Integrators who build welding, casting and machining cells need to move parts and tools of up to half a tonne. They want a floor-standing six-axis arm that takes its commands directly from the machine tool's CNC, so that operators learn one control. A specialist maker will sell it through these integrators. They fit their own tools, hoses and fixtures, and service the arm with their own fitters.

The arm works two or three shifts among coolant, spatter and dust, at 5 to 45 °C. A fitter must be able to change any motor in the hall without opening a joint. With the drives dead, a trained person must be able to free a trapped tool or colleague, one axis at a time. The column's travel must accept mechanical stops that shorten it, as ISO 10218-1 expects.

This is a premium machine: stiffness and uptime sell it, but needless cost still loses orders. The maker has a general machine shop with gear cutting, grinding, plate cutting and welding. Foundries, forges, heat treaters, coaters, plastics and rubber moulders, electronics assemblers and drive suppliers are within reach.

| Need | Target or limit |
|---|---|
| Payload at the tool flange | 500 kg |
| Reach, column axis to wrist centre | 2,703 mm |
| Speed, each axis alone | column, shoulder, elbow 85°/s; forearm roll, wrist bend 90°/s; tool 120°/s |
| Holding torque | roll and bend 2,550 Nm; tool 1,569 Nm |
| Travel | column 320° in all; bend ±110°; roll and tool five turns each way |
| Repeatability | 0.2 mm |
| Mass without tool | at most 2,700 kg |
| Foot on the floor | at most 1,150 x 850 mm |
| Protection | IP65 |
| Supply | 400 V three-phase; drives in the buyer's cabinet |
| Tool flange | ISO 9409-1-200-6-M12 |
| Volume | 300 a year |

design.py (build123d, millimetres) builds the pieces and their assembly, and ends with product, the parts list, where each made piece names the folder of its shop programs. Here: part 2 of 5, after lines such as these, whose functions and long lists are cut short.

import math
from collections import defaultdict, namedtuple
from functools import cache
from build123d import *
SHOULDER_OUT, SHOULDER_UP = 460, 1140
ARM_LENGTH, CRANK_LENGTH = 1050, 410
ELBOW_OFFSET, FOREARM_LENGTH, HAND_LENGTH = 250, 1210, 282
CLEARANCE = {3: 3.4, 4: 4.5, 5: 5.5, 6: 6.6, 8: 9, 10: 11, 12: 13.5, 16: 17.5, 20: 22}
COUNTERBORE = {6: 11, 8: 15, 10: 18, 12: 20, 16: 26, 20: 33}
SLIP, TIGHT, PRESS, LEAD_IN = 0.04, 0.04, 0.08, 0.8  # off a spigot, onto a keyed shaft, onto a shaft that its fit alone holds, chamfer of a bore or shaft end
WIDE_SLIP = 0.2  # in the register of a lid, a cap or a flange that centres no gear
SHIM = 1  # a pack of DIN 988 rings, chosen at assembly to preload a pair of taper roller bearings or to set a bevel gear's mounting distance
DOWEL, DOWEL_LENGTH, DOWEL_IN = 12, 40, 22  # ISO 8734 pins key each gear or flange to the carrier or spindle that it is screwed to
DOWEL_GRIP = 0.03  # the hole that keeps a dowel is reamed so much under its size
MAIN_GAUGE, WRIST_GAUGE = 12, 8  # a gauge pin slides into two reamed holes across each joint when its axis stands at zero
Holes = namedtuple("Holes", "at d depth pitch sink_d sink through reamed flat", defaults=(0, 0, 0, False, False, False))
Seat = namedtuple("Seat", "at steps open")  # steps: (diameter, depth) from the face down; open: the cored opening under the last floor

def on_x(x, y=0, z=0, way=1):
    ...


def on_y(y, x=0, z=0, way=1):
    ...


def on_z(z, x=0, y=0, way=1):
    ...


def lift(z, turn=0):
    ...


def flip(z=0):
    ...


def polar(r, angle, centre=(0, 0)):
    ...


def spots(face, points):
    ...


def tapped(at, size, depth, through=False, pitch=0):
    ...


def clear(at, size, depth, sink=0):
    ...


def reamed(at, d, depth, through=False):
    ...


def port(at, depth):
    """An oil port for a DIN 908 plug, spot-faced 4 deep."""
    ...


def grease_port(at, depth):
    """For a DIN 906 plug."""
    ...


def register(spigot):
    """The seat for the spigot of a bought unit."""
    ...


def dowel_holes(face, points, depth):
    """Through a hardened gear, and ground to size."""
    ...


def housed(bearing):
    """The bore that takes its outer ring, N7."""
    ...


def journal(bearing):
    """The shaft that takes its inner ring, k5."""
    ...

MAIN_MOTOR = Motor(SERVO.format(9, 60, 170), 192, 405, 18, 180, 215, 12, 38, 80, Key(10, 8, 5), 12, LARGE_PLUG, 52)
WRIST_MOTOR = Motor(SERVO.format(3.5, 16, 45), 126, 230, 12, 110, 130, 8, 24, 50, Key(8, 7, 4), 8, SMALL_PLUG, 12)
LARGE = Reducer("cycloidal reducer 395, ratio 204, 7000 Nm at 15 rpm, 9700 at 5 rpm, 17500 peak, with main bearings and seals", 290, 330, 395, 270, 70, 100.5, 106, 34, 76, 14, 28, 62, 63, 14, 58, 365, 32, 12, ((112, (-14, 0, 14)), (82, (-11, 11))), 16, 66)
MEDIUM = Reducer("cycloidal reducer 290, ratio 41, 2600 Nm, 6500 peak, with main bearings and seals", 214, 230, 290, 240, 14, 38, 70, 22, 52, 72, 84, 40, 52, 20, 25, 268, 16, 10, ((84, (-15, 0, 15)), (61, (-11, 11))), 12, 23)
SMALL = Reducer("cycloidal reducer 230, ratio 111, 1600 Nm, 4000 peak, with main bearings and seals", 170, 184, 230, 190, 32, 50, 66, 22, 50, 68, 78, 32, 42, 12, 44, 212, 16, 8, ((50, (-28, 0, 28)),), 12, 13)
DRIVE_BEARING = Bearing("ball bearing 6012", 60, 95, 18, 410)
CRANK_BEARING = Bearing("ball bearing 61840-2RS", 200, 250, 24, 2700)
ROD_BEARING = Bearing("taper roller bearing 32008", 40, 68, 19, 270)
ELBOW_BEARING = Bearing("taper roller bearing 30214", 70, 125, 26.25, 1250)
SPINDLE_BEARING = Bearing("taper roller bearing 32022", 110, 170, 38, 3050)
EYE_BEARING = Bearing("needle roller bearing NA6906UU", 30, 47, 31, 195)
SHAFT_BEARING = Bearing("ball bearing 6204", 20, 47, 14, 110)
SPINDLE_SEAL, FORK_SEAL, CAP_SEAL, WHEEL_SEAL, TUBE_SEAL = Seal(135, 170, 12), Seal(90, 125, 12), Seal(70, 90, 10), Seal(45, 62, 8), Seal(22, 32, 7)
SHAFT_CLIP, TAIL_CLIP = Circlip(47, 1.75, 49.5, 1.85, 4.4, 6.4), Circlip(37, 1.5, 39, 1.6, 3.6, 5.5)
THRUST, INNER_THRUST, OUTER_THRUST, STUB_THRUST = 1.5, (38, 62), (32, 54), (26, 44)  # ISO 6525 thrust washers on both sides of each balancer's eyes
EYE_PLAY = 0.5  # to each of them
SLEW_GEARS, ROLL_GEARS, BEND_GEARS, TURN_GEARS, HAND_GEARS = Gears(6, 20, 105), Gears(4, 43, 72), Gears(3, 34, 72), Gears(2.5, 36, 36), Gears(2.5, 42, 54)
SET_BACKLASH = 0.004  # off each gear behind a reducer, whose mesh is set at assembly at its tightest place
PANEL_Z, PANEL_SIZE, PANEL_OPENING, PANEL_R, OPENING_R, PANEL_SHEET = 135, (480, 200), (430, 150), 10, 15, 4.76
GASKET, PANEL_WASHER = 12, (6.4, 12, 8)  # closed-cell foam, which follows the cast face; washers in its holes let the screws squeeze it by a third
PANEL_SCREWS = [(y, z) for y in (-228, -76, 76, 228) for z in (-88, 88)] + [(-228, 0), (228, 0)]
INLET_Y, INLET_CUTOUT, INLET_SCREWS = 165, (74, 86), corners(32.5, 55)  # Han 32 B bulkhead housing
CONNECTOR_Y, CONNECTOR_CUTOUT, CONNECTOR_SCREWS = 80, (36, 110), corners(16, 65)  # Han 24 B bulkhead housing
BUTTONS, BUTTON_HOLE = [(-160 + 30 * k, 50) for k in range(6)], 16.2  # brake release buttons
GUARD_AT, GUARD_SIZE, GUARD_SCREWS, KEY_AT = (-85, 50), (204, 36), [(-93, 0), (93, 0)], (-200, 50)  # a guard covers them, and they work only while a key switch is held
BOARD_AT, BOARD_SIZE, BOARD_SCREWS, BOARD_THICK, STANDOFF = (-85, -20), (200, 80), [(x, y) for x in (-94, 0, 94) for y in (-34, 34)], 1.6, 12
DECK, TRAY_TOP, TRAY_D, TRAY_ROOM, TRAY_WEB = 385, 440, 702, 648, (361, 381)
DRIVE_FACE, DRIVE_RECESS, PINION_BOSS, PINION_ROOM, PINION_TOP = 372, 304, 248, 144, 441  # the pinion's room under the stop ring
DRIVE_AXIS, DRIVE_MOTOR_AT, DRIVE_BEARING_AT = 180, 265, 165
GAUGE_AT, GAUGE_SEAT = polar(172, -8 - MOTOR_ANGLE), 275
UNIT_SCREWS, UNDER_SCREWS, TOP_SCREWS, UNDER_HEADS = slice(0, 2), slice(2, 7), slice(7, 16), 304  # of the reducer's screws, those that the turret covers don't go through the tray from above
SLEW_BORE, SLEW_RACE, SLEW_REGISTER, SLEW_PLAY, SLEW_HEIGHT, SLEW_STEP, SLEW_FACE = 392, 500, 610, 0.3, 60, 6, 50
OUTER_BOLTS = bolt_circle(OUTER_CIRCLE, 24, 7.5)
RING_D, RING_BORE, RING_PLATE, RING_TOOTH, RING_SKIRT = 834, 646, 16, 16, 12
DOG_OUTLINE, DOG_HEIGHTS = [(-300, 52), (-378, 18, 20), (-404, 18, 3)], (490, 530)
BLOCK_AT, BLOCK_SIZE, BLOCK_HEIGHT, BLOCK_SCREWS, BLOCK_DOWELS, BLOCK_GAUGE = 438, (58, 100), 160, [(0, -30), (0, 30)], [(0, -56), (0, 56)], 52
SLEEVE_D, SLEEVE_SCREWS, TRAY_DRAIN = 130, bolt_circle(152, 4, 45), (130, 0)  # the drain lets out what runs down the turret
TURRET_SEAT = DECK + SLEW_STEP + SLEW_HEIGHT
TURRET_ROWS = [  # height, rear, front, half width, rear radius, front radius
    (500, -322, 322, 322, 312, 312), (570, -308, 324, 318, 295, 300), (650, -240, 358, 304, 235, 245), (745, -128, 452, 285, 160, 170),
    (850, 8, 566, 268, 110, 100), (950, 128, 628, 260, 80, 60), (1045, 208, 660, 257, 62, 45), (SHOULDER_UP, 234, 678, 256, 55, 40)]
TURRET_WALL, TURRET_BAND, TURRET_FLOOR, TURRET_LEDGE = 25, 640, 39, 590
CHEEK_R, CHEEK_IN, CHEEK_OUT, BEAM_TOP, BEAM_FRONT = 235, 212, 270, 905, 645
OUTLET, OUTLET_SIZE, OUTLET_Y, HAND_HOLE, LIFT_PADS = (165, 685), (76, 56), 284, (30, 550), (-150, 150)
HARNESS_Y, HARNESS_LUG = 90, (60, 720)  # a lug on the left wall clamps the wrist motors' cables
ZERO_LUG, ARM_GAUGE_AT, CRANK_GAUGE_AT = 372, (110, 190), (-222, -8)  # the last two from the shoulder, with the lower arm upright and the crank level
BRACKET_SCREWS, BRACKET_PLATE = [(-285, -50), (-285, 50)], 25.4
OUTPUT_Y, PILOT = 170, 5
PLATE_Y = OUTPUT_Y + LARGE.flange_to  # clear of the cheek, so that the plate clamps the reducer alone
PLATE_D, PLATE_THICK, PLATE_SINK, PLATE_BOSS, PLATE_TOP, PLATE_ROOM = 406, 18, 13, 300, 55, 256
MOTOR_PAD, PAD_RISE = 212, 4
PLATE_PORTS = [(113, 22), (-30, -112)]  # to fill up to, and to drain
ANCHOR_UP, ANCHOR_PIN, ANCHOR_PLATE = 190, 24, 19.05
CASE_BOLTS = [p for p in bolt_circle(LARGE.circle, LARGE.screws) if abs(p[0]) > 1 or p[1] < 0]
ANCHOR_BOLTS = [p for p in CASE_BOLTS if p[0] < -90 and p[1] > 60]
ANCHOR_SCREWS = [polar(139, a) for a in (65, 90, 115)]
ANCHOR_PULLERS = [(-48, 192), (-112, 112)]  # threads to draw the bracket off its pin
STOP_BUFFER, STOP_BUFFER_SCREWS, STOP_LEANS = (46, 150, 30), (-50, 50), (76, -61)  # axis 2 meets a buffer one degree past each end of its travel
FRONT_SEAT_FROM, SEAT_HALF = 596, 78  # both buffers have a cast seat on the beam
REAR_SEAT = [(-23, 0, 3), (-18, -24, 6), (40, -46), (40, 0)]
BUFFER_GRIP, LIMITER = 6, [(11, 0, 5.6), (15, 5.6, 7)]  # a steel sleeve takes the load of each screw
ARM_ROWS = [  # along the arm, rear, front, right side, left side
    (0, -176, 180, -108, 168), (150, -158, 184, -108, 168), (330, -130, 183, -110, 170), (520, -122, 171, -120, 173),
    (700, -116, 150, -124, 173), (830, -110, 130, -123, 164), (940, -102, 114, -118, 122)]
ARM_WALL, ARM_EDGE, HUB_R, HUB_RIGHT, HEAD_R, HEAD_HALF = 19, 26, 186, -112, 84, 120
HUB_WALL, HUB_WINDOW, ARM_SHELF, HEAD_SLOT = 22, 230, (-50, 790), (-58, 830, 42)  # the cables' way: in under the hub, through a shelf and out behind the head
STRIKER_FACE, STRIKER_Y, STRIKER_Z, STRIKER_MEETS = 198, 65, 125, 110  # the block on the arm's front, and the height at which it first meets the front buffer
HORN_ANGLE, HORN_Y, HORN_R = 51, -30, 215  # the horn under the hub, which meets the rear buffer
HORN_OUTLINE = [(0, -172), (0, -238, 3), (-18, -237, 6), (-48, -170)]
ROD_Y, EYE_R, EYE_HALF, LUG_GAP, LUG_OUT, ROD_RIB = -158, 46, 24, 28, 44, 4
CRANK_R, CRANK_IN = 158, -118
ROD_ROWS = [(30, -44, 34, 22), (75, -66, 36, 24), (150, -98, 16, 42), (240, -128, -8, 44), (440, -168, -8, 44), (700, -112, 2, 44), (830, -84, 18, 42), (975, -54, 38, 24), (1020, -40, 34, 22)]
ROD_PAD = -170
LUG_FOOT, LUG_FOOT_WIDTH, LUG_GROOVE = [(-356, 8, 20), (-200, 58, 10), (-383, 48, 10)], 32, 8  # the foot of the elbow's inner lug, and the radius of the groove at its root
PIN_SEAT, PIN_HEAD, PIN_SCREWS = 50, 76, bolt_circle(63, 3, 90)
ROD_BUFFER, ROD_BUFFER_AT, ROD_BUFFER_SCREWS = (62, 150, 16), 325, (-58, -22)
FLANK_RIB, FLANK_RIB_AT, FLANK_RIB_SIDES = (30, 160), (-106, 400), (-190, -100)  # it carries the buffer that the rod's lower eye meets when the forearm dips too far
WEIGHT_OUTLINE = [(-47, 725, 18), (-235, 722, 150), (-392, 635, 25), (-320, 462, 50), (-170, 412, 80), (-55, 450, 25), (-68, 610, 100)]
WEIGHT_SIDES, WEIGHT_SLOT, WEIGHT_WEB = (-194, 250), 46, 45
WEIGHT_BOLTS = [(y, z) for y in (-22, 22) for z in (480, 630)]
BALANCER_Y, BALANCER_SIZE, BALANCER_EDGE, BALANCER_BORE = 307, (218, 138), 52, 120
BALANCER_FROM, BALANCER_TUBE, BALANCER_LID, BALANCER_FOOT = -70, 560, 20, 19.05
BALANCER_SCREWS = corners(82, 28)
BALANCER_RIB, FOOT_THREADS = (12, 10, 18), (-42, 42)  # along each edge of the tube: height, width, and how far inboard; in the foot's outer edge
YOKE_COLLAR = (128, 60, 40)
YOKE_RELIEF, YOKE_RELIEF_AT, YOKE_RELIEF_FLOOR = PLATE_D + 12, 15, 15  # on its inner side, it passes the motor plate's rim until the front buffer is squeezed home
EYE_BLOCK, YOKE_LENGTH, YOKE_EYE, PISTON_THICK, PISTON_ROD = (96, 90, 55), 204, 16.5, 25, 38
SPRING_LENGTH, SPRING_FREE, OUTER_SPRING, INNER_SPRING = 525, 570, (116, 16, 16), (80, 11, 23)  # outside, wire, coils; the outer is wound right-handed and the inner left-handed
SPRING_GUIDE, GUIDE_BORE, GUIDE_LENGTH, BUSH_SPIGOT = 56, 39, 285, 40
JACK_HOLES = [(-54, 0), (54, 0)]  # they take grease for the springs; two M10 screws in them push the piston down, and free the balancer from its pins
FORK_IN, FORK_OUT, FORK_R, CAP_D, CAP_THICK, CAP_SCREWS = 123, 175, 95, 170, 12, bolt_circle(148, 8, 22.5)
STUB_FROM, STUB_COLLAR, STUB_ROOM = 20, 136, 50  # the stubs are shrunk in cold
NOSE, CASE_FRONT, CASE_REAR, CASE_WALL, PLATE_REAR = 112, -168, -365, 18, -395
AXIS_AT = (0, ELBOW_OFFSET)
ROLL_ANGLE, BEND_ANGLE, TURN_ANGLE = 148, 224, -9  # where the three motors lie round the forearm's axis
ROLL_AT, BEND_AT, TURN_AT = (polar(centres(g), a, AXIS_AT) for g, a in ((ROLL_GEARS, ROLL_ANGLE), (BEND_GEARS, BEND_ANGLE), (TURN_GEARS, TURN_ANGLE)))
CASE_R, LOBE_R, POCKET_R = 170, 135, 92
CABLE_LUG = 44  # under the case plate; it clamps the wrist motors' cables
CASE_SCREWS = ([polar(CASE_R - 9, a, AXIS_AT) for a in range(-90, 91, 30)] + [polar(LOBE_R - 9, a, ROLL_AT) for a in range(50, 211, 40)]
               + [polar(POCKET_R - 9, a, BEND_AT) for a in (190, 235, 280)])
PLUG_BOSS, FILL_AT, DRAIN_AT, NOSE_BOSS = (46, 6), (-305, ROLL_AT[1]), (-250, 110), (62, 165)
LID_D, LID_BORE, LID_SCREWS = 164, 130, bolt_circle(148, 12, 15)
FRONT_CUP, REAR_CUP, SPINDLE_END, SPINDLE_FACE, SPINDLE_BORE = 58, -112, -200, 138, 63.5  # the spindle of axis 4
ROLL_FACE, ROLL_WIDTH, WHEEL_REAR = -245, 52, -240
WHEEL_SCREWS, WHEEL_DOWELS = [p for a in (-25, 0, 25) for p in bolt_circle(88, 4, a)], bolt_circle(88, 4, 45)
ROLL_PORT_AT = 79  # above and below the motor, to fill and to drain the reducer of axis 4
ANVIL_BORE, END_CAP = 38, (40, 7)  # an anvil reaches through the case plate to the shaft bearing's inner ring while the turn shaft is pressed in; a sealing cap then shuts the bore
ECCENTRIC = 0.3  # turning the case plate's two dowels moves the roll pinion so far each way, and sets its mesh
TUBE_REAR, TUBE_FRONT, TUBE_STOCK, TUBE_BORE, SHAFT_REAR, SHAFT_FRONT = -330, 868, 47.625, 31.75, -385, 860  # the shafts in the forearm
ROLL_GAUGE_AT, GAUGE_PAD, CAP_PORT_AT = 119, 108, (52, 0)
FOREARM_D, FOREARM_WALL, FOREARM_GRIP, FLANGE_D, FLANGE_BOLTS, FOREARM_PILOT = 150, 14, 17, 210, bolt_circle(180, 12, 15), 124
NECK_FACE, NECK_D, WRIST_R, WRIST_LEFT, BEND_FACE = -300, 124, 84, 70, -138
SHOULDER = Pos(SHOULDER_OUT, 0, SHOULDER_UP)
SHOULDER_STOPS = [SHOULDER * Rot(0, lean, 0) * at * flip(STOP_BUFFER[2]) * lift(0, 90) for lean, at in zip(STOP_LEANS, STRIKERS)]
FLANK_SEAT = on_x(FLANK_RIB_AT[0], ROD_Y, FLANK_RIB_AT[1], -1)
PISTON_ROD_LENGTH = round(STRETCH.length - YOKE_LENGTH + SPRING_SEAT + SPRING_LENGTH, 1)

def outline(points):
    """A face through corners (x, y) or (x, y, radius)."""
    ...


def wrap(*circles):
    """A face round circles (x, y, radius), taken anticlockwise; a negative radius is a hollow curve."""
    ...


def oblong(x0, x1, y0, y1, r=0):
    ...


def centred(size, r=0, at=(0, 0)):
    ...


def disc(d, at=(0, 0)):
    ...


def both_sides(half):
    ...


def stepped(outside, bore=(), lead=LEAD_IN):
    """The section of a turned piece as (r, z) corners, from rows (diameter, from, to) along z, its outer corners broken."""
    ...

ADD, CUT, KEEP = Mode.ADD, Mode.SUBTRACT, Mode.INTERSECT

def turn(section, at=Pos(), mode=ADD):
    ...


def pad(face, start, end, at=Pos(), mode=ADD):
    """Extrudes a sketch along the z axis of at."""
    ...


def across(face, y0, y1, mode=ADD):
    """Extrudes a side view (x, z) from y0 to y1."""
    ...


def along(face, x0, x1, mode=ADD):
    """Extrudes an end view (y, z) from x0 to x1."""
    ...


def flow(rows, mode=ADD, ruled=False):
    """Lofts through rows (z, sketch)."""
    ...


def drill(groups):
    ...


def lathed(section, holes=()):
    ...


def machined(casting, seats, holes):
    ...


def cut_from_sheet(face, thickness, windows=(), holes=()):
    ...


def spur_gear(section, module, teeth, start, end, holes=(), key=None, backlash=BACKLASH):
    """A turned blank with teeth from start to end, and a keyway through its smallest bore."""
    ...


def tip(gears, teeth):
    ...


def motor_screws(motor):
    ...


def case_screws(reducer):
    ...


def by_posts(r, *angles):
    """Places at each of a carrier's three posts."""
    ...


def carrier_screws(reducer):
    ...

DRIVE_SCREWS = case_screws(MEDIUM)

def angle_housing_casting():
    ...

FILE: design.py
ANGLE_HOUSING_SEATS = [
    Seat(on_z(DRIVE_FACE - MEDIUM.flange_to), [(register(MEDIUM.body), 34)], 196),
    Seat(on_x(DRIVE_MOTOR_AT, 0, DRIVE_AXIS), [(register(MAIN_MOTOR.spigot), 5)], 126),
    Seat(on_x(DRIVE_BEARING_AT + 22, 0, DRIVE_AXIS), [(DRIVE_BEARING.outside + SLIP, 22)], 90)]
UNDER_HOLES = clear([at * flip() for at in spots(on_z(UNDER_HEADS - 42), DRIVE_SCREWS[UNDER_SCREWS])], 10, DRIVE_FACE - MEDIUM.flange_to - UNDER_HEADS + 42, 42)
ANGLE_HOUSING_HOLES = [
    tapped(spots(on_z(DRIVE_FACE - MEDIUM.flange_to), DRIVE_SCREWS[UNIT_SCREWS] + DRIVE_SCREWS[TOP_SCREWS]), 10, 26), UNDER_HOLES,
    tapped(spots(on_x(DRIVE_MOTOR_AT, 0, DRIVE_AXIS), motor_screws(MAIN_MOTOR)), 12, 20, True),
    tapped([on_z(GAUGE_SEAT, *GAUGE_AT)], 16, 18, True),
    port(flip(96), 20)]


def make_angle_housing():
    return machined(angle_housing_casting(), ANGLE_HOUSING_SEATS, ANGLE_HOUSING_HOLES)


PINION_SCREWS, PINION_DOWELS, PINION_HEIGHT = by_posts(33, -20, 20), by_posts(33, 60), PINION_TOP - DRIVE_FACE
# The bore lets the air out of the reducer while oil is poured into the gauge, until it stands above the upper main bearing
SLEW_PINION = stepped([(MEDIUM.bore - SLIP, -6, 0), (tip(SLEW_GEARS, SLEW_GEARS.pinion), 0, PINION_HEIGHT)], [(9, -6, PINION_HEIGHT)], 0.6)
SLEW_PINION_HOLES = [clear(spots(on_z(PINION_HEIGHT), PINION_SCREWS), 12, PINION_HEIGHT, 18), tapped([on_z(PINION_HEIGHT)], 10, 12, pitch=1), dowel_holes(on_z(PINION_HEIGHT), PINION_DOWELS, PINION_HEIGHT)]


def make_slew_pinion():
    return spur_gear(SLEW_PINION, SLEW_GEARS.module, SLEW_GEARS.pinion, 0, PINION_HEIGHT, SLEW_PINION_HOLES, backlash=SET_BACKLASH)


CABLE_SLEEVE = stepped([(SLEEVE_D - 0.4, -24, 0), (170, 0, 8), (SLEEVE_D, 8, 90)], [(SLEEVE_D - 14, -24, 90)])
CABLE_SLEEVE_HOLES = [clear(spots(on_z(8), SLEEVE_SCREWS), 6, 8)]


def make_cable_sleeve():
    return lathed(CABLE_SLEEVE, CABLE_SLEEVE_HOLES)


PANEL_WINDOWS = [*(disc(CLEARANCE[6], p) for p in PANEL_SCREWS), centred(INLET_CUTOUT, 3, (INLET_Y, 0)), centred(CONNECTOR_CUTOUT, 3, (CONNECTOR_Y, 0)), *(disc(BUTTON_HOLE, p) for p in (*BUTTONS, KEY_AT))]
GASKET_WINDOWS = [centred(PANEL_OPENING, OPENING_R), *(disc(PANEL_WASHER[1], p) for p in PANEL_SCREWS)]
CONNECTOR_PANEL_HOLES = [
    tapped(spots(on_z(PANEL_SHEET, INLET_Y), INLET_SCREWS), 5, PANEL_SHEET, True), tapped(spots(on_z(PANEL_SHEET, CONNECTOR_Y), CONNECTOR_SCREWS), 4, PANEL_SHEET, True),
    clear(spots(on_z(PANEL_SHEET, *BOARD_AT), BOARD_SCREWS), 3, PANEL_SHEET), tapped(spots(on_z(PANEL_SHEET, *GUARD_AT), GUARD_SCREWS), 6, PANEL_SHEET, True)]
GUARD_WINDOWS = [disc(CLEARANCE[6], p) for p in GUARD_SCREWS]


def make_connector_panel():
    return cut_from_sheet(centred(PANEL_SIZE, PANEL_R), PANEL_SHEET, PANEL_WINDOWS, CONNECTOR_PANEL_HOLES)


def make_button_guard():
    """It stands on two spacers, too close to the panel for a finger."""
    return cut_from_sheet(centred(GUARD_SIZE, PANEL_R), PANEL_SHEET, GUARD_WINDOWS)


def make_panel_gasket():
    return cut_from_sheet(centred(PANEL_SIZE, PANEL_R), GASKET, GASKET_WINDOWS)


def make_brake_board():
    """Lets each brake be released by its button from a 24 V service supply"""
    return cut_from_sheet(centred(BOARD_SIZE), BOARD_THICK, [disc(3.2, p) for p in BOARD_SCREWS])


# ================================================================ turret
def turret_rows(wall=0):
    return [(z - bool(wall and not k), outline(both_sides([(front - 1.35 * wall, half - wall, max(r_front - 1.2 * wall, 12)), (rear + 1.35 * wall, half - wall, max(r_rear - 1.2 * wall, 12))])))
            for k, (z, rear, front, half, r_rear, r_front) in enumerate(TURRET_ROWS)]


@cache
def turret_casting():
    floor = TURRET_SEAT + TURRET_FLOOR
    with BuildPart() as turret:
        flow(turret_rows())
        turn([(240, TURRET_SEAT - PILOT), (TURRET_BAND / 2 - LEAD_IN, TURRET_SEAT - PILOT), (TURRET_BAND / 2, TURRET_SEAT - PILOT + LEAD_IN), (TURRET_BAND / 2, 505), (240, 505)])
        for x in LIFT_PADS:
            across(outline([(x - 28, 506, 4), (x + 28, 506, 4), (x + 20, 615, 8), (x - 20, 615, 8)]), -306, 306)
        across(oblong(300, ZERO_LUG, 482, 536, 8), -34, 34)
        pad(outline(both_sides(DOG_OUTLINE)), *DOG_HEIGHTS)
        flow(turret_rows(TURRET_WALL), CUT)
        pad(disc(2 * 293), floor, 512, mode=CUT)
        across(outline([(-400, TURRET_LEDGE), (250, TURRET_LEDGE), (250, BEAM_TOP), (800, BEAM_TOP), (800, 1200), (-400, 1200)]), -CHEEK_IN, CHEEK_IN, CUT)
        across(oblong(530, BEAM_FRONT, BEAM_TOP - 34, BEAM_TOP + 1, 8), -CHEEK_IN - 20, CHEEK_IN + 20)
        across(oblong(FRONT_SEAT_FROM, BEAM_FRONT, BEAM_TOP - 10, BEAM_TOP + 60), STRIKER_Y - SEAT_HALF, STRIKER_Y + SEAT_HALF)
        pad(centred((80, 2 * SEAT_HALF)), 0, 40, SHOULDER_STOPS[0], CUT)
        pad(outline(REAR_SEAT), -SEAT_HALF, SEAT_HALF, SHOULDER_STOPS[1] * on_y(0, way=-1))
        pad(oblong(-302, -262, -90, 90, 10), TURRET_LEDGE - 36, TURRET_LEDGE + 2)
        for side in (1, -1):
            cheek = wrap((SHOULDER_OUT, SHOULDER_UP, CHEEK_R), (560, BEAM_TOP - 16, 22), (BEAM_FRONT - 19, BEAM_TOP - 16, 22))
            across(cheek, side * CHEEK_IN, side * CHEEK_OUT)
            across(oblong(SHOULDER_OUT + 140, SHOULDER_OUT + 214, SHOULDER_UP + 60, SHOULDER_UP + 172, 6), side * (CHEEK_IN + 5), side * (CHEEK_OUT - 5))
            across(outline([(632, 885, 4), (668, 1010, 2), (585, 905, 4)]), side * (CHEEK_OUT - 9), side * CHEEK_OUT, CUT)
            across(centred(OUTLET_SIZE, 10, OUTLET), side * 225, side * 340, CUT)
            across(centred((62, 42), 6, HAND_HOLE), side * 270, side * 340, CUT)
        across(disc(LARGE.spigot - 10, (SHOULDER_OUT, SHOULDER_UP)), -CHEEK_OUT, CHEEK_OUT, CUT)
        along(oblong(-218, -80, 655, 850, 20), 240, 620, CUT)
        x, z = HARNESS_LUG
        along(oblong(HARNESS_Y - 52, 280, z - 42, z + 42, 12) - centred(OUTLET_SIZE, 10, (HARNESS_Y, z)), x - 8, x + 8)
    return turret.part


FLANGE_DEPTH, CHEEK_BORE = CHEEK_OUT - OUTPUT_Y - LARGE.flange_from, register(LARGE.spigot)
TURRET_SEATS = [Seat(flip(TURRET_SEAT - PILOT), [(SLEW_REGISTER, PILOT)], 480),
                *(Seat(SHOULDER * on_y(side * CHEEK_OUT, way=side), [(LARGE.flange + 1, FLANGE_DEPTH), (CHEEK_BORE, CHEEK_OUT - CHEEK_IN)], CHEEK_BORE) for side in (1, -1))]
TURRET_HOLES = [
    tapped(spots(flip(TURRET_SEAT), OUTER_BOLTS), 16, TURRET_FLOOR, True),
    *(tapped([SHOULDER * on_y(side * (CHEEK_OUT - FLANGE_DEPTH), x, z, side) for x, z in CASE_BOLTS], 12, CHEEK_OUT - CHEEK_IN - FLANGE_DEPTH, True) for side in (1, -1)),
    reamed([SHOULDER * on_y(CHEEK_OUT, *ARM_GAUGE_AT), SHOULDER * on_y(-CHEEK_OUT, *CRANK_GAUGE_AT, -1)], MAIN_GAUGE, CHEEK_OUT - CHEEK_IN, True)]
TURRET_JIG_HOLES = [
    reamed([on_x(ZERO_LUG, 0, TRAY_TOP + RING_PLATE + BLOCK_GAUGE)], MAIN_GAUGE, 20),
    *(tapped([on_y(side * 306, x, 555, side) for x in LIFT_PADS], 16, 26) for side in (1, -1)),
    tapped(spots(on_z(TURRET_LEDGE + 2), BRACKET_SCREWS), 10, 27),
    tapped([at * Pos(0, y) for at in SHOULDER_STOPS for y in STOP_BUFFER_SCREWS], 8, 22)]


def make_turret():
    return machined(turret_casting(), TURRET_SEATS, TURRET_HOLES + TURRET_JIG_HOLES)


HARNESS_OUTLINE = both_sides([(-268, 100, 10), (-312, 152, 15), (-364, 152, 15), (-386, 60, 60)])
HARNESS_WINDOWS = [disc(40, (-340, y)) for y in (-110, -40, 40, 110)]
HARNESS_BRACKET_HOLES = [clear(spots(on_z(BRACKET_PLATE), BRACKET_SCREWS), 10, BRACKET_PLATE)]


def make_harness_bracket():
    """Takes the hoses and cables of the user's tool."""
    return cut_from_sheet(outline(HARNESS_OUTLINE), BRACKET_PLATE, HARNESS_WINDOWS, HARNESS_BRACKET_HOLES)


@cache
def motor_plate_casting():
    with BuildPart() as plate:
        turn([(PLATE_ROOM / 2, 0), (PLATE_D / 2, 0), (PLATE_D / 2, PLATE_THICK, 3), (PLATE_BOSS / 2 + 2, PLATE_THICK, 4), (PLATE_BOSS / 2, PLATE_TOP, 3),
              (MAIN_MOTOR.spigot / 2 - 4, PLATE_TOP), (MAIN_MOTOR.spigot / 2 - 4, PLATE_TOP - 17), (PLATE_ROOM / 2, PLATE_TOP - 17, 6)])
        lands = centred((MOTOR_PAD, MOTOR_PAD), 14) + oblong(-84, 84, 0, ANCHOR_UP) + [disc(42, p) for p in PLATE_PORTS]
        pad(disc(PLATE_D) - lands, PLATE_TOP - PAD_RISE, PLATE_TOP, mode=CUT)
        pad(disc(70, (0, ANCHOR_UP)), 0, PLATE_THICK)
        # Bosses keep the motor's screws out of the oil
        for a in range(45, 360, 90):
            pad(oblong(MAIN_MOTOR.circle / 2 - 13, PLATE_ROOM / 2 + 14, -14, 14, 12), PLATE_TOP - 30, PLATE_TOP - 8, lift(0, a))
    return plate.part


MOTOR_REGISTER = register(MAIN_MOTOR.spigot)
MOTOR_PLATE_SEATS = [Seat(flip(0), [(register(LARGE.body), 7)], PLATE_ROOM), Seat(on_z(PLATE_TOP), [(MOTOR_REGISTER, 17)], MOTOR_REGISTER)]
MOTOR_PORTS = [port(on_z(PLATE_TOP, *p), 17) for p in PLATE_PORTS]
MOTOR_PLATE_HOLES = [
    clear(spots(on_z(PLATE_THICK), CASE_BOLTS), 12, PLATE_THICK, PLATE_SINK),
    tapped(spots(on_z(PLATE_TOP), motor_screws(MAIN_MOTOR)), 12, 23),
    tapped(spots(on_z(PLATE_TOP), ANCHOR_SCREWS), 10, 24),
    reamed([on_z(PLATE_THICK, 0, ANCHOR_UP)], ANCHOR_PIN, PLATE_THICK, True), *MOTOR_PORTS]


@cache
def make_motor_plate():
    return machined(motor_plate_casting(), MOTOR_PLATE_SEATS, MOTOR_PLATE_HOLES)


ANCHOR_OUTLINE = [(8, 240, 36), (-135, 160, 90), (-203, 52, 12), (-104, 48, 10), (-104, 102, 8), (95, 102, 12)]
ANCHOR_BRACKET_HOLES = [
    clear(spots(on_z(ANCHOR_PLATE), ANCHOR_BOLTS), 12, ANCHOR_PLATE), clear(spots(on_z(ANCHOR_PLATE), ANCHOR_SCREWS), 10, ANCHOR_PLATE),
    reamed([on_z(ANCHOR_PLATE, 0, ANCHOR_UP)], ANCHOR_PIN, ANCHOR_PLATE, True), tapped(spots(on_z(ANCHOR_PLATE), ANCHOR_PULLERS), 8, ANCHOR_PLATE, True)]

@cache
def make_anchor_bracket():
    return cut_from_sheet(outline(ANCHOR_OUTLINE), ANCHOR_PLATE, holes=ANCHOR_BRACKET_HOLES)


EYE_FROM, EYE_HALF_RING = BALANCER_Y - EYE_BEARING.width / 2, 15
ANCHOR_PIN_SECTION = stepped([(ANCHOR_PIN - SLIP, 0.5, PLATE_THICK), (INNER_THRUST[0], PLATE_THICK, EYE_FROM - PLATE_Y), (journal(EYE_BEARING), EYE_FROM - PLATE_Y, PLATE_TOP), (ANCHOR_PIN - SLIP, PLATE_TOP, PLATE_TOP + 19)])
SPACER_LENGTH = PLATE_TOP - PLATE_THICK + PLATE_SINK
ANCHOR_SPACER = stepped([(19.6, 0, SPACER_LENGTH)], [(12.5, 0, SPACER_LENGTH)], 0.3)


@cache
def make_anchor_pin():
    return lathed(ANCHOR_PIN_SECTION)


@cache
def make_anchor_spacer():
    return lathed(ANCHOR_SPACER)


def limiter_holes(height, places):
    return Holes(spots(on_z(height), places), LIMITER[0][0] - 0.5, height, 0, 16, height - BUFFER_GRIP, True)


def buffer(size, screws):
    """A block of 90 Shore A with drafted sides, on two M8 screws sunk into it."""
    with BuildPart() as block:
        flow([(0, centred(size[:2], 6)), (size[2], centred((size[0] - 4, size[1] - 4), 6))], ruled=True)
        drill([limiter_holes(size[2], [(0, y) for y in screws])])
    return block.part


@cache
def make_shoulder_buffer():
    return buffer(STOP_BUFFER, STOP_BUFFER_SCREWS)


@cache
def make_rod_buffer():
    return buffer(ROD_BUFFER, ROD_BUFFER_SCREWS)


# ================================================================ lower arm, crank and rod
HUB_CLAMP = Rot(0, 180 - HUB_WINDOW, 0) * on_x(HUB_WALL / 2 - HUB_R, HARNESS_Y)


@cache
def lower_arm_casting():
    with BuildPart() as arm:
        flow([(z, oblong(*sides, ARM_EDGE)) for z, *sides in ARM_ROWS])
        across(disc(2 * HUB_R), HUB_RIGHT, OUTPUT_Y + PILOT)
        across(wrap((0, ARM_LENGTH, HEAD_R), (-86, 936, 12), (98, 936, 12)), -HEAD_HALF + 4, HEAD_HALF - 4)
        across(disc(130, (0, ARM_LENGTH)), -HEAD_HALF, HEAD_HALF)
        half = STOP_BUFFER[1] / 2
        across(oblong(170, STRIKER_FACE, STRIKER_Z - 30, STRIKER_Z + 30, 4), STRIKER_Y - half, STRIKER_Y + half)
        across(lift(0, -HORN_ANGLE) * outline(HORN_OUTLINE), HORN_Y - half, HORN_Y + half)
        x, z = FLANK_RIB_AT
        across(centred(FLANK_RIB, 4, (x + FLANK_RIB[0] / 2, z)), *FLANK_RIB_SIDES)
        flow([(z, oblong(rear + ARM_WALL, front - ARM_WALL, right + ARM_WALL, left - ARM_WALL, 14)) for z, rear, front, right, left in [(100, -164, 183, -108, 168), *ARM_ROWS[2:-1], (925, -103, 116, -118, 126)]], CUT)
        across(disc(2 * (HUB_R - HUB_WALL)), HUB_RIGHT + 34, OUTPUT_Y - 32, CUT)
        across(disc(232), HUB_RIGHT, 0, CUT)
        along(oblong(-70, 130, -145, 62, 40), 60, 220, CUT)
        across(outline([(-70, 900), (82, 900), (62, 985, 10), (-68, 985, 8)]), -94, 94, CUT)
        across(disc(STUB_ROOM, (0, ARM_LENGTH)), -HEAD_HALF, HEAD_HALF, CUT)
        pad(centred(OUTLET_SIZE, 10), -HUB_WALL, HUB_WALL, HUB_CLAMP, CUT)
        x, z = ARM_SHELF
        pad(oblong(x - 52, x + 42, -52, 52, 10) - centred(OUTLET_SIZE[::-1], 10, (x, 0)), z - 10, z + 10)
        x, z, half = HEAD_SLOT
        across(outline([(-160, z), (x, z), (x, ARM_LENGTH + 70), (-160, ARM_LENGTH + 70)]), -half, half, CUT)
    return arm.part


# The crank bearing's outer ring has 2 mm of room each way in a light seat, J7, and slides under 1 kN to where the two reducers place arm and crank
LOWER_ARM_SEATS = [
    Seat(on_y(OUTPUT_Y + PILOT), [(register(LARGE.carrier), PILOT)], 0), Seat(on_y(HUB_RIGHT, way=-1), [(CRANK_BEARING.outside - 0.01, CRANK_BEARING.width + 4)], 232),
    *(Seat(on_y(side * HEAD_HALF, 0, ARM_LENGTH, side), [(ELBOW_BEARING.bore, HEAD_HALF - STUB_FROM + 2)], STUB_ROOM) for side in (1, -1))]
STUB_PORT = grease_port(on_x(HEAD_SLOT[0], 0, ARM_LENGTH, -1), -HEAD_SLOT[0] - STUB_ROOM / 2 + 1)  # grease pumped in here drives the stubs out
LOWER_ARM_HOLES = [
    tapped(spots(on_y(OUTPUT_Y), carrier_screws(LARGE)), 16, 32, True), tapped([on_x(STRIKER_FACE, y, STRIKER_Z) for y in (14, 48, 82, 116)], 10, 20),
    tapped([FLANK_SEAT * Pos(0, y) for y in ROD_BUFFER_SCREWS], 8, 22), reamed([on_y(ARM_ROWS[1][4], *ARM_GAUGE_AT)], MAIN_GAUGE, 14), STUB_PORT]


def make_lower_arm():
    return machined(lower_arm_casting(), LOWER_ARM_SEATS, LOWER_ARM_HOLES)


CRANK_END = HUB_RIGHT + 2 + CRANK_BEARING.width


@cache
def crank_casting():
    eye, outer = (-CRANK_LENGTH, 0, EYE_R + 2), -OUTPUT_Y - PILOT
    with BuildPart() as crank:
        across(wrap((0, 0, CRANK_R), (-255, 125, -112), eye, (-300, -45, 45)), outer, CRANK_IN)
        across(wrap((-235, -42, 50), (-300, 108, -100), eye, (-300, -45, 45)), ROD_Y - LUG_OUT, ROD_Y + LUG_OUT - 2)
        across(disc(2 * EYE_R - 4, eye[:2]), ROD_Y, ROD_Y + LUG_OUT)
        across(outline([(-500, -120), (-325, -120), (-325, -40, 20), (-270, 30), (-270, 120), (-500, 120)]), ROD_Y - LUG_GAP, ROD_Y + LUG_GAP, CUT)
        across(wrap((-232, -46, 26), (-278, -50, 20)), ROD_Y - LUG_OUT, ROD_Y + LUG_OUT, CUT)
        across(disc(170, (-312, 90)), ROD_Y, ROD_Y + LUG_OUT, CUT)
        across(disc(216), CRANK_IN, HUB_RIGHT + 2)
        turn(stepped([(journal(CRANK_BEARING), CRANK_IN, CRANK_END)]), on_y(0))
        turn([(0, -OUTPUT_Y + 20), (62, -OUTPUT_Y + 20, 8), (66, CRANK_IN, 10), (86, CRANK_IN + 6, 6), (86, 0), (0, 0)], on_y(0), CUT)
    return crank.part


CRANK_SEATS = [Seat(on_y(-OUTPUT_Y - PILOT, way=-1), [(register(LARGE.carrier), PILOT)], 0), Seat(on_y(ROD_Y + LUG_OUT, -CRANK_LENGTH), [(PIN_SEAT, 2 * LUG_OUT)], PIN_SEAT)]
CRANK_HOLES = [
    tapped(spots(on_y(-OUTPUT_Y, way=-1), carrier_screws(LARGE)), 16, 40), tapped(spots(on_y(ROD_Y + LUG_OUT, -CRANK_LENGTH), PIN_SCREWS), 6, LUG_OUT - LUG_GAP, True),
    reamed([on_y(ROD_Y - LUG_OUT, *CRANK_GAUGE_AT, -1)], MAIN_GAUGE, 20)]


def make_crank():
    return machined(crank_casting(), CRANK_SEATS, CRANK_HOLES)


@cache
def rear_rod_casting():
    with BuildPart() as rod:
        flow([(z, oblong(rear, front, -half, half, 8)) for z, rear, front, half in ROD_ROWS], ruled=True)
        across(oblong(ROD_PAD, -110, 450, 660, 6), -40, 40)
        for z in (0, ARM_LENGTH):
            across(disc(2 * EYE_R, (0, z)), -EYE_HALF, EYE_HALF)
            across(disc(ROD_BEARING.outside - 8, (0, z)), -EYE_HALF, EYE_HALF, CUT)
        room = [(130, -70, 4, 20), (240, -112, -30, 30), (440, -136, -30, 30), (670, -104, -14, 30), (830, -70, 4, 28), (900, -54, 12, 18)]
        flow([(z, oblong(rear, front, -half, half, 8)) for z, rear, front, half in room], CUT, True)
        for z in (300, 790):
            along(centred((40, 70), 18, (0, z)), -190, -60, CUT)
    return rod.part


REAR_ROD_SEATS = [Seat(on_y(side * EYE_HALF, 0, z, side), [(housed(ROD_BEARING), EYE_HALF - ROD_RIB)], ROD_BEARING.outside - 8) for side in (1, -1) for z in (0, ARM_LENGTH)]
REAR_ROD_HOLES = [tapped([on_x(ROD_PAD, y, z, -1) for y, z in WEIGHT_BOLTS], 16, 66, True), tapped([on_x(-8, 0, ROD_BUFFER_AT + z) for z in ROD_BUFFER_SCREWS], 8, 22, True)]


def make_rear_rod():
    return machined(rear_rod_casting(), REAR_ROD_SEATS, REAR_ROD_HOLES)


@cache
def counterweight_casting():
    with BuildPart() as weight:
        across(outline(WEIGHT_OUTLINE), *WEIGHT_SIDES)
        fillet([e for e in weight.edges() if e.bounding_box().size.Y < 1], 14)
        across(outline([(-310, 440), (-140, 146, 6), (-108, 146, 6), (-140, 240), (-184, 440)]), -28, 28)
        across(oblong(ROD_PAD - 4, 0, 400, 800), -WEIGHT_SLOT, WEIGHT_SLOT, CUT)
        across(oblong(ROD_PAD - 6, ROD_PAD, 456, 654), -38, 38)
        # Cored, because the foundry pours no wall over 60 mm
        web = ROD_PAD - WEIGHT_WEB
        across(outline([(web, 460), (web, 680, 10), (-285, 658, 10), (-330, 740), (-420, 740), (-420, 436), (-281, 436), (-275, 460)]), -WEIGHT_SLOT, WEIGHT_SLOT, CUT)
        for sides in ((-138, -102), (102, 194)):
            across(outline([(-108, 680, 10), (-235, 680, 40), (-335, 620, 10), (-288, 500, 10), (-250, 490), (-250, 400), (-150, 400), (-150, 490), (-108, 490, 10)]), *sides, CUT)
    return weight.part


COUNTERWEIGHT_HOLES = [clear([on_x(ROD_PAD, y, z) for y, z in WEIGHT_BOLTS], 16, WEIGHT_WEB), Holes([on_y(28, x, z) for x, z in ((-220, 385), (-148, 205))], 20, 56, through=True)]


def make_counterweight():
    return machined(counterweight_casting(), [], COUNTERWEIGHT_HOLES)


CONE_BACK = ROD_RIB + ROD_BEARING.width
SHIELD, PIN_END, PIN_SHIM = 0.5, -CONE_BACK - 11.5, (11, 39, 0.5)
CUP_FLOOR, CUP_WEB = PIN_SHIM[2] - PIN_END - CONE_BACK - SHIELD, 6
ROD_PIN = stepped([(ROD_BEARING.bore - 0.02, PIN_END, CONE_BACK + SHIELD), (PIN_SEAT - SLIP, CONE_BACK + SHIELD, LUG_OUT), (PIN_HEAD, LUG_OUT, LUG_OUT + 8)])
ROD_PIN_HOLES = [clear(spots(on_z(LUG_OUT + 8), PIN_SCREWS), 6, 8), tapped([flip(PIN_END)], 10, 26)]
PIN_CUP = stepped([(PIN_SEAT - SLIP, 0, 28)], [(ROD_BEARING.bore + SLIP, 0, CUP_FLOOR), (CLEARANCE[10], CUP_FLOOR, CUP_FLOOR + CUP_WEB), (COUNTERBORE[10], CUP_FLOOR + CUP_WEB, 28)])


@cache
def make_rod_pin():
    return lathed(ROD_PIN, ROD_PIN_HOLES)


@cache
def make_pin_cup():
    """Screwed solid to the pin; the shim between them sets the preload of the rod end's bearings."""
    return lathed(PIN_CUP)


# ================================================================ balancers
def balancer_outline():
    return centred(BALANCER_SIZE, BALANCER_EDGE)


def tube_outline():
    height, width, inboard = BALANCER_RIB
    return balancer_outline() + centred((BALANCER_SIZE[0] + 2 * height, width), 4, (0, inboard))


# So deep that the springs are slack before the screws of head and foot leave their threads
BALANCER_TUBE_HOLES = [tapped(spots(face, BALANCER_SCREWS), 12, 56) for face in (flip(0), on_z(BALANCER_TUBE))]


@cache
def make_balancer_tube():
    return cut_from_sheet(tube_outline(), BALANCER_TUBE, [disc(BALANCER_BORE)], BALANCER_TUBE_HOLES)


@cache
def balancer_head_casting():
    with BuildPart() as head:
        across(oblong(-EYE_BLOCK[0] / 2, EYE_BLOCK[0] / 2, BALANCER_FROM + 5, EYE_BLOCK[2], 12), -EYE_BLOCK[1] / 2, EYE_BLOCK[1] / 2)
        pad(balancer_outline(), BALANCER_FROM, BALANCER_FROM + BALANCER_LID)
        across(disc(EYE_BEARING.outside - 5), -EYE_BLOCK[1] / 2, EYE_BLOCK[1] / 2, CUT)
        pad(disc(60), BALANCER_FROM, BALANCER_FROM + 22, mode=CUT)
    return head.part


BALANCER_HEAD_SEATS = [Seat(on_y(-EYE_BLOCK[1] / 2, way=-1), [(housed(EYE_BEARING), EYE_BLOCK[1] / 2 + EYE_HALF_RING)], EYE_BEARING.outside - 5)]
BALANCER_HEAD_HOLES = [clear(spots(on_z(BALANCER_FROM + BALANCER_LID), BALANCER_SCREWS), 12, BALANCER_LID, 8), tapped(spots(flip(BALANCER_FROM), JACK_HOLES), 10, BALANCER_LID, True)]


@cache
def make_balancer_head():
    return machined(balancer_head_casting(), BALANCER_HEAD_SEATS, BALANCER_HEAD_HOLES)


BUSH_D = 48
BALANCER_FOOT_SEATS = [Seat(on_z(BALANCER_FOOT), [(BUSH_D, BALANCER_FOOT)], BUSH_D)]
BALANCER_FOOT_HOLES = [clear(spots(flip(0), BALANCER_SCREWS), 12, BALANCER_FOOT, 7.05)]
FOOT_EDGE_HOLES = [tapped([on_y(-BALANCER_SIZE[1] / 2, x, BALANCER_FOOT / 2, -1) for x in FOOT_THREADS], 10, 18)]


@cache
def make_balancer_foot():
    return machined(cut_from_sheet(balancer_outline(), BALANCER_FOOT), BALANCER_FOOT_SEATS, BALANCER_FOOT_HOLES + FOOT_EDGE_HOLES)


PISTON_D = BALANCER_BORE - 9
GUIDE_BUSH = stepped([(BUSH_D + PRESS, -19, 0), (SPRING_GUIDE, 0, BUSH_SPIGOT)], [(PISTON_ROD + 0.16, -19, BUSH_SPIGOT)])
PISTON = stepped([(SPRING_GUIDE, -15, 0), (PISTON_D, 0, PISTON_THICK - 4), (BALANCER_BORE - 1.5, PISTON_THICK - 4, PISTON_THICK)], [(PISTON_ROD + 0.1, -15, 0), (CLEARANCE[20], 0, PISTON_THICK)])
# The ring runs in the hard-anodised bore, shut in between the piston's lip and the outer spring
PISTON_RING = stepped([(BALANCER_BORE - 1.1, 1, PISTON_THICK - 4)], [(PISTON_D - PRESS, 1, PISTON_THICK - 4)])
PISTON_ROD_HOLES = [tapped([face], 20, 48) for face in (flip(0), on_z(PISTON_ROD_LENGTH))]


@cache
def make_guide_bush():
    return lathed(GUIDE_BUSH)


@cache
def make_spring_guide():
    """Lies loose on the rod, and keeps the inner spring from buckling."""
    return cut_from_sheet(disc(SPRING_GUIDE), GUIDE_LENGTH, [disc(GUIDE_BORE)])


@cache
def make_piston():
    return lathed(PISTON)


@cache
def make_piston_ring():
    return lathed(PISTON_RING)


@cache
def make_piston_rod():
    return cut_from_sheet(disc(PISTON_ROD), PISTON_ROD_LENGTH, holes=PISTON_ROD_HOLES)


@cache
def make_outer_spring():
    return cut_from_sheet(disc(OUTER_SPRING[0]), SPRING_LENGTH, [disc(OUTER_SPRING[0] - 2 * OUTER_SPRING[1])])


@cache
def make_inner_spring():
    return cut_from_sheet(disc(INNER_SPRING[0]), SPRING_LENGTH, [disc(INNER_SPRING[0] - 2 * INNER_SPRING[1])])


@cache
def yoke_casting():
    rows = [(10, 64, 26), (105, 88, 28), (170, 112, 54), (YOKE_LENGTH - 4, 120, 56)]
    with BuildPart() as yoke:
        flow([(z, centred(size, 8)) for z, *size in rows])
        pad(centred(YOKE_COLLAR[:2], 10), YOKE_LENGTH - YOKE_COLLAR[2], YOKE_LENGTH - 4)
        for side in (1, -1):
            across(disc(YOKE_RELIEF, (side * ANCHOR_UP, YOKE_RELIEF_AT)), YOKE_RELIEF_FLOOR, YOKE_COLLAR[1], CUT)
        pad(disc(50), YOKE_LENGTH - 10, YOKE_LENGTH)
        across(disc(70), -YOKE_EYE, YOKE_EYE)
        across(disc(EYE_BEARING.outside - 5), -20, 20, CUT)
    return yoke.part


YOKE_SEATS = [Seat(on_y(-YOKE_EYE, way=-1), [(housed(EYE_BEARING), YOKE_EYE + EYE_HALF_RING)], EYE_BEARING.outside - 5)]
YOKE_HOLES = [tapped([on_z(YOKE_LENGTH)], 20, 48)]


@cache
def make_yoke():
    return machined(yoke_casting(), YOKE_SEATS, YOKE_HOLES)


# ================================================================ elbow
def gear_case_outline(inset=0):
    return disc(2 * (CASE_R - inset), AXIS_AT) + wrap((*ROLL_AT, LOBE_R - inset), (*BEND_AT, POCKET_R - inset))


def dress_pad():
    return oblong(-282, -190, 84, 245, 8)


SADDLE = [(FORK_OUT - 3, -FORK_R - 5), (FORK_OUT - 3, 135, 180), (84, 300), (-84, 300), (3 - FORK_OUT, 135, 180), (3 - FORK_OUT, -FORK_R - 5)]
SADDLE_ROOM = [(150, 126, 8), (76, 268), (-76, 268), (-150, 126, 8)]
FORK_SIDE = [(-2, 0, FORK_R), (80, 330, 10), (-190, 330, 10), (-190, 124, 10), (-165, 30, -60)]


def elbow_fork():
    with BuildPart() as fork:
        along(outline(SADDLE), -190, 110)
        across(wrap(*FORK_SIDE), -FORK_OUT, FORK_OUT, KEEP)
        fillet([e for e in fork.edges() if e.center().X > -189 and abs(e.tangent_at(0.5).Y) < 0.9 and e.bounding_box().size.Z > 0.5], 8)
        along(oblong(-FORK_IN, FORK_IN, -200, 108, 36), -220, 120, CUT)
    return fork.part


@cache
def elbow_housing_casting():
    axis, pin, inside = on_x(0, *AXIS_AT), (-CRANK_LENGTH, 0), CASE_FRONT - CASE_WALL
    with BuildPart() as housing:
        along(gear_case_outline(), CASE_REAR, CASE_FRONT)
        fillet(housing.edges().group_by(Axis.X)[-1], 14)
        turn([(0, CASE_FRONT - 5), (152, CASE_FRONT - 5), (152, -140, 40), (112, 92, 10), (106, 96), (106, NOSE), (0, NOSE)], axis)
        add(elbow_fork())
        along(disc(LID_D + 4, ROLL_AT), CASE_FRONT - 5, CASE_FRONT + 3)
        along(dress_pad(), CASE_REAR, CASE_REAR + 42)
        pad(oblong(-320, -200, -20, 70, 8), 380, ELBOW_OFFSET + CASE_R + 12)
        across(oblong(30, GAUGE_PAD, 215, 275, 8), 80, 132)
        for side in (1, -1):
            across(disc(CAP_D), side * (FORK_IN + 5), side * FORK_OUT)
        across(disc(PLUG_BOSS[0], FILL_AT), ROLL_AT[0] - LOBE_R - PLUG_BOSS[1], ROLL_AT[0] - LOBE_R + 10)
        across(disc(32, NOSE_BOSS), 10 - FORK_OUT, -140)
        # The tail: two lugs for the rod, the outer one tied to the fork
        outer = ROD_Y - LUG_OUT - 20
        across(outline([(-CRANK_LENGTH - 56, -56, 55), (-92, -56, 15), (-92, 126), (CASE_REAR + 4, 126), (CASE_REAR + 4, 56, 10), (-CRANK_LENGTH - 56, 56, 55)]), outer, outer + 18)
        across(outline([(-305, 18, 14), (-135, -25, 10), (-135, 78, 10)]), outer, outer + 18, CUT)
        across(oblong(-124, -94, -48, 100, 6), outer + 4, -160)
        along(oblong(outer + 2, -150, 90, 130, 6), CASE_REAR + 6, -96)
        across(disc(2 * EYE_R - 2, pin), outer + 4, ROD_Y - LUG_GAP)
        across(disc(PLUG_BOSS[0], DRAIN_AT), outer - PLUG_BOSS[1], outer + 10)
        across(wrap((*pin, EYE_R - 2), (-280, 58, 10), (-352, 56, 6)), ROD_Y + LUG_GAP, ROD_Y + LUG_OUT)
        # A broad foot spreads the inner lug's load along the floor of the gear case, and a groove rounds its root under the case plate
        foot = (ROD_Y + LUG_GAP, ROD_Y + LUG_GAP + LUG_FOOT_WIDTH)
        across(wrap(*LUG_FOOT), *foot)
        across(oblong(CASE_REAR - 2 * LUG_GROOVE, CASE_REAR, EYE_R - LUG_GROOVE, 2 * EYE_R, LUG_GROOVE), *foot, CUT)
        along(gear_case_outline(CASE_WALL), CASE_REAR, inside, CUT)
        along(gear_case_outline(-1), -CRANK_LENGTH, CASE_REAR, CUT)
        # A scallop in the cone lets the face mill down to the lid's face
        turn([(0, 0), (LID_D / 2 + 3, 0), (LID_D / 2 + 3, 36, 20), (LID_D / 2 + 12, 56, 10), (LID_D / 2 + 12, 150), (0, 150)], on_x(CASE_FRONT + 3, *ROLL_AT), CUT)
        along(disc(LID_BORE - 6, ROLL_AT), inside - 1, CASE_FRONT + 3, CUT)
        along(outline(SADDLE_ROOM), -128, 44, CUT)
        turn([(0, -128), (128, -128), (100, 44), (0, 44)], axis, CUT)
        turn([(0, -130), (104, -130), (102, REAR_CUP + 12), (0, REAR_CUP + 12)], axis)
        turn([(0, inside - 1), (92, inside - 1), (92, REAR_CUP - 40), (76, REAR_CUP - 40), (76, NOSE), (0, NOSE)], axis, CUT)
        across(disc(ELBOW_BEARING.outside - 6), -FORK_OUT, FORK_OUT, CUT)
    return housing.part


ELBOW_HOUSING_SEATS = [
    Seat(on_x(NOSE, *AXIS_AT), [(housed(SPINDLE_BEARING), NOSE - FRONT_CUP)], 152), Seat(on_x(CASE_FRONT + 3, *ROLL_AT), [(LID_BORE, CASE_WALL + 3)], LID_BORE),
    Seat(on_x(REAR_CUP - 40, *AXIS_AT, -1), [(housed(SPINDLE_BEARING), 40)], 152),
    *(Seat(on_y(side * FORK_OUT, way=side), [(housed(ELBOW_BEARING), FORK_OUT - FORK_IN)], housed(ELBOW_BEARING)) for side in (1, -1)),
    Seat(on_y(ROD_Y - LUG_OUT - 20, -CRANK_LENGTH, way=-1), [(PIN_HEAD + 2, 20), (PIN_SEAT, 2 * LUG_OUT + 20)], PIN_SEAT)]
ELBOW_PORTS = [port(on_y(ROLL_AT[0] - LOBE_R - PLUG_BOSS[1], *FILL_AT, -1), CASE_WALL + PLUG_BOSS[1] + 1), port(on_z(ELBOW_OFFSET + CASE_R + 12, -260, 25), 34),
               port(on_y(ROD_Y - LUG_OUT - 20 - PLUG_BOSS[1], *DRAIN_AT, -1), 64 + PLUG_BOSS[1])]
CASE_DOWELS = [polar(CASE_R - 9, -15, AXIS_AT), polar(LOBE_R - 9, 150, ROLL_AT)]
ELBOW_HOUSING_HOLES = [
    tapped([on_x(CASE_REAR, *p, -1) for p in CASE_SCREWS], 8, 26), reamed([on_x(CASE_REAR, *p, -1) for p in CASE_DOWELS], 10, 20),
    tapped(spots(on_x(CASE_FRONT + 3, *ROLL_AT), LID_SCREWS), 6, 16),
    *(tapped(spots(on_y(side * FORK_OUT, way=side), CAP_SCREWS), 8, 20) for side in (1, -1)),
    tapped(spots(on_y(ROD_Y - LUG_OUT, -CRANK_LENGTH, way=-1), PIN_SCREWS), 6, LUG_OUT - LUG_GAP, True),
    tapped([on_y(-282, CASE_REAR + 21, 110, -1)], 12, 24), tapped([on_y(132, 57, 245), on_y(10 - FORK_OUT, *NOSE_BOSS, -1)], 12, 20),
    reamed([on_x(GAUGE_PAD, ROLL_GAUGE_AT, ELBOW_OFFSET)], WRIST_GAUGE, 16), *ELBOW_PORTS]


def make_elbow_housing():
    return machined(elbow_housing_casting(), ELBOW_HOUSING_SEATS, ELBOW_HOUSING_HOLES)


ROLL_SEAT = ROLL_FACE - SMALL.flange_to


@cache
def case_plate_casting():
    with BuildPart() as plate:
        along(gear_case_outline() + dress_pad(), PLATE_REAR, CASE_REAR)
        along(oblong(-50, 50, CABLE_LUG - 40, 100, 10) - centred(OUTLET_SIZE, 10, (0, CABLE_LUG)), PLATE_REAR, PLATE_REAR + 24)
        along(disc(SMALL.flange - 2, ROLL_AT), CASE_REAR, ROLL_SEAT)
        along(disc(SMALL.body - 10, ROLL_AT), CASE_REAR, ROLL_SEAT, CUT)
        for at in (ROLL_AT, BEND_AT, TURN_AT):
            along(disc(WRIST_MOTOR.spigot - 6, at), PLATE_REAR, CASE_REAR, CUT)
        along(disc(ANVIL_BORE - 6, AXIS_AT), PLATE_REAR, CASE_REAR, CUT)
    return plate.part


SHAFT_RACE = SHAFT_REAR + SHAFT_BEARING.width
CASE_PLATE_SEATS = [
    Seat(on_x(ROLL_SEAT, *ROLL_AT), [(register(SMALL.body), 18)], SMALL.body - 10), Seat(on_x(CASE_REAR, *AXIS_AT), [(housed(SHAFT_BEARING), CASE_REAR - SHAFT_REAR), (ANVIL_BORE, CASE_REAR - PLATE_REAR - END_CAP[1])], ANVIL_BORE),
    Seat(on_x(PLATE_REAR, *AXIS_AT, -1), [END_CAP], ANVIL_BORE),
    *(Seat(on_x(PLATE_REAR, *at, -1), [(register(WRIST_MOTOR.spigot), CASE_REAR - PLATE_REAR)], register(WRIST_MOTOR.spigot)) for at in (ROLL_AT, BEND_AT, TURN_AT))]
CLIP_GROOVE = on_x(SHAFT_RACE, *AXIS_AT)
ROLL_PORTS = [port(on_x(PLATE_REAR, *polar(ROLL_PORT_AT, a, ROLL_AT), -1), CASE_REAR - PLATE_REAR) for a in (90, 270)]
CASE_PLATE_HOLES = [
    clear([on_x(PLATE_REAR, *p, -1) for p in CASE_SCREWS], 8, CASE_REAR - PLATE_REAR, 9),
    reamed([on_x(PLATE_REAR, *polar(ECCENTRIC, ROLL_ANGLE + 90, p), -1) for p in CASE_DOWELS], 10, CASE_REAR - PLATE_REAR, True),
    tapped([at for p in (ROLL_AT, BEND_AT, TURN_AT) for at in spots(on_x(PLATE_REAR, *p, -1), motor_screws(WRIST_MOTOR))], 8, 25),
    tapped(spots(on_x(ROLL_SEAT, *ROLL_AT), case_screws(SMALL)), 8, 24), *ROLL_PORTS]


def make_case_plate():
    with BuildPart() as plate:
        add(machined(case_plate_casting(), CASE_PLATE_SEATS, CASE_PLATE_HOLES))
        pad(disc(SHAFT_CLIP.groove), 0, SHAFT_CLIP.width, CLIP_GROOVE, CUT)
    return plate.part


PINION_LID = stepped([(LID_BORE - WIDE_SLIP, -5, 0), (LID_D, 0, 8)])
PINION_LID_HOLES = [clear(spots(on_z(8), LID_SCREWS), 6, 8, 3)]


def make_pinion_lid():
    return lathed(PINION_LID, PINION_LID_HOLES)


STUB_SHOULDER, EYE_TO = BALANCER_Y - EYE_BLOCK[1] / 2 - EYE_PLAY - THRUST, EYE_FROM + EYE_BEARING.width
STUB_END = EYE_TO + THRUST - 0.5
ELBOW_STUB = stepped([(ELBOW_BEARING.bore + PRESS, STUB_FROM, HEAD_HALF), (FORK_SEAL.shaft, HEAD_HALF, STUB_COLLAR), (journal(ELBOW_BEARING), STUB_COLLAR, 200),
                      (58, 215, STUB_SHOULDER), (INNER_THRUST[0], STUB_SHOULDER, EYE_FROM), (EYE_BEARING.bore - 0.02, EYE_FROM, EYE_TO - 0.5), (STUB_THRUST[0], EYE_TO - 0.5, STUB_END)])
ELBOW_STUB_HOLES = [tapped([on_z(STUB_END)], 12, 36)]
CUP_BACK = STUB_COLLAR + ELBOW_BEARING.width

ELBOW_CAP = stepped([(ELBOW_BEARING.outside - WIDE_SLIP, CUP_BACK + SHIM, FORK_OUT), (CAP_D, FORK_OUT, FORK_OUT + CAP_THICK)],
                    [(112, CUP_BACK + SHIM, CUP_BACK + 6), (CAP_SEAL.outside, CUP_BACK + 6, CUP_BACK + 18), (74, CUP_BACK + 18, FORK_OUT + CAP_THICK)])
CAP_PORT = on_z(FORK_OUT + CAP_THICK, *CAP_PORT_AT)
ELBOW_CAP_HOLES = [clear(spots(on_z(FORK_OUT + CAP_THICK), CAP_SCREWS), 8, CAP_THICK, 5), tapped([CAP_PORT], 10, 12, pitch=1), Holes([CAP_PORT], 5, FORK_OUT + CAP_THICK - CUP_BACK - 6, through=True)]


@cache
def make_elbow_stub():
    """Axis 3 turns on it, and its end carries a balancer."""
    return lathed(ELBOW_STUB, ELBOW_STUB_HOLES)


@cache
def make_elbow_cap():
    return lathed(ELBOW_CAP, ELBOW_CAP_HOLES)


# ================================================================ forearm and the drives in it, z along the forearm from the elbow
SPINDLE_SHOULDER = FRONT_CUP + SPINDLE_BEARING.width
SPINDLE = stepped([(SPINDLE_BEARING.bore - SLIP, SPINDLE_END, REAR_CUP - 40), (journal(SPINDLE_BEARING), REAR_CUP - 40, SPINDLE_SHOULDER), (SPINDLE_SEAL.shaft, SPINDLE_SHOULDER, NOSE + 2),
                   (FLANGE_D, NOSE + 2, SPINDLE_FACE), (FOREARM_PILOT - WIDE_SLIP, SPINDLE_FACE, SPINDLE_FACE + 6)], [(SPINDLE_BORE, SPINDLE_END, SPINDLE_FACE + 6)])
SPINDLE_HOLES = [tapped(spots(on_z(SPINDLE_FACE), FLANGE_BOLTS), 16, SPINDLE_FACE - NOSE - 2, True), tapped(spots(flip(SPINDLE_END), WHEEL_SCREWS), 12, 28),
                 reamed(spots(flip(SPINDLE_END), WHEEL_DOWELS), DOWEL - DOWEL_GRIP, DOWEL_IN + 1)]


def make_spindle():
    return lathed(SPINDLE, SPINDLE_HOLES)


FOREARM_END = FOREARM_LENGTH + NECK_FACE
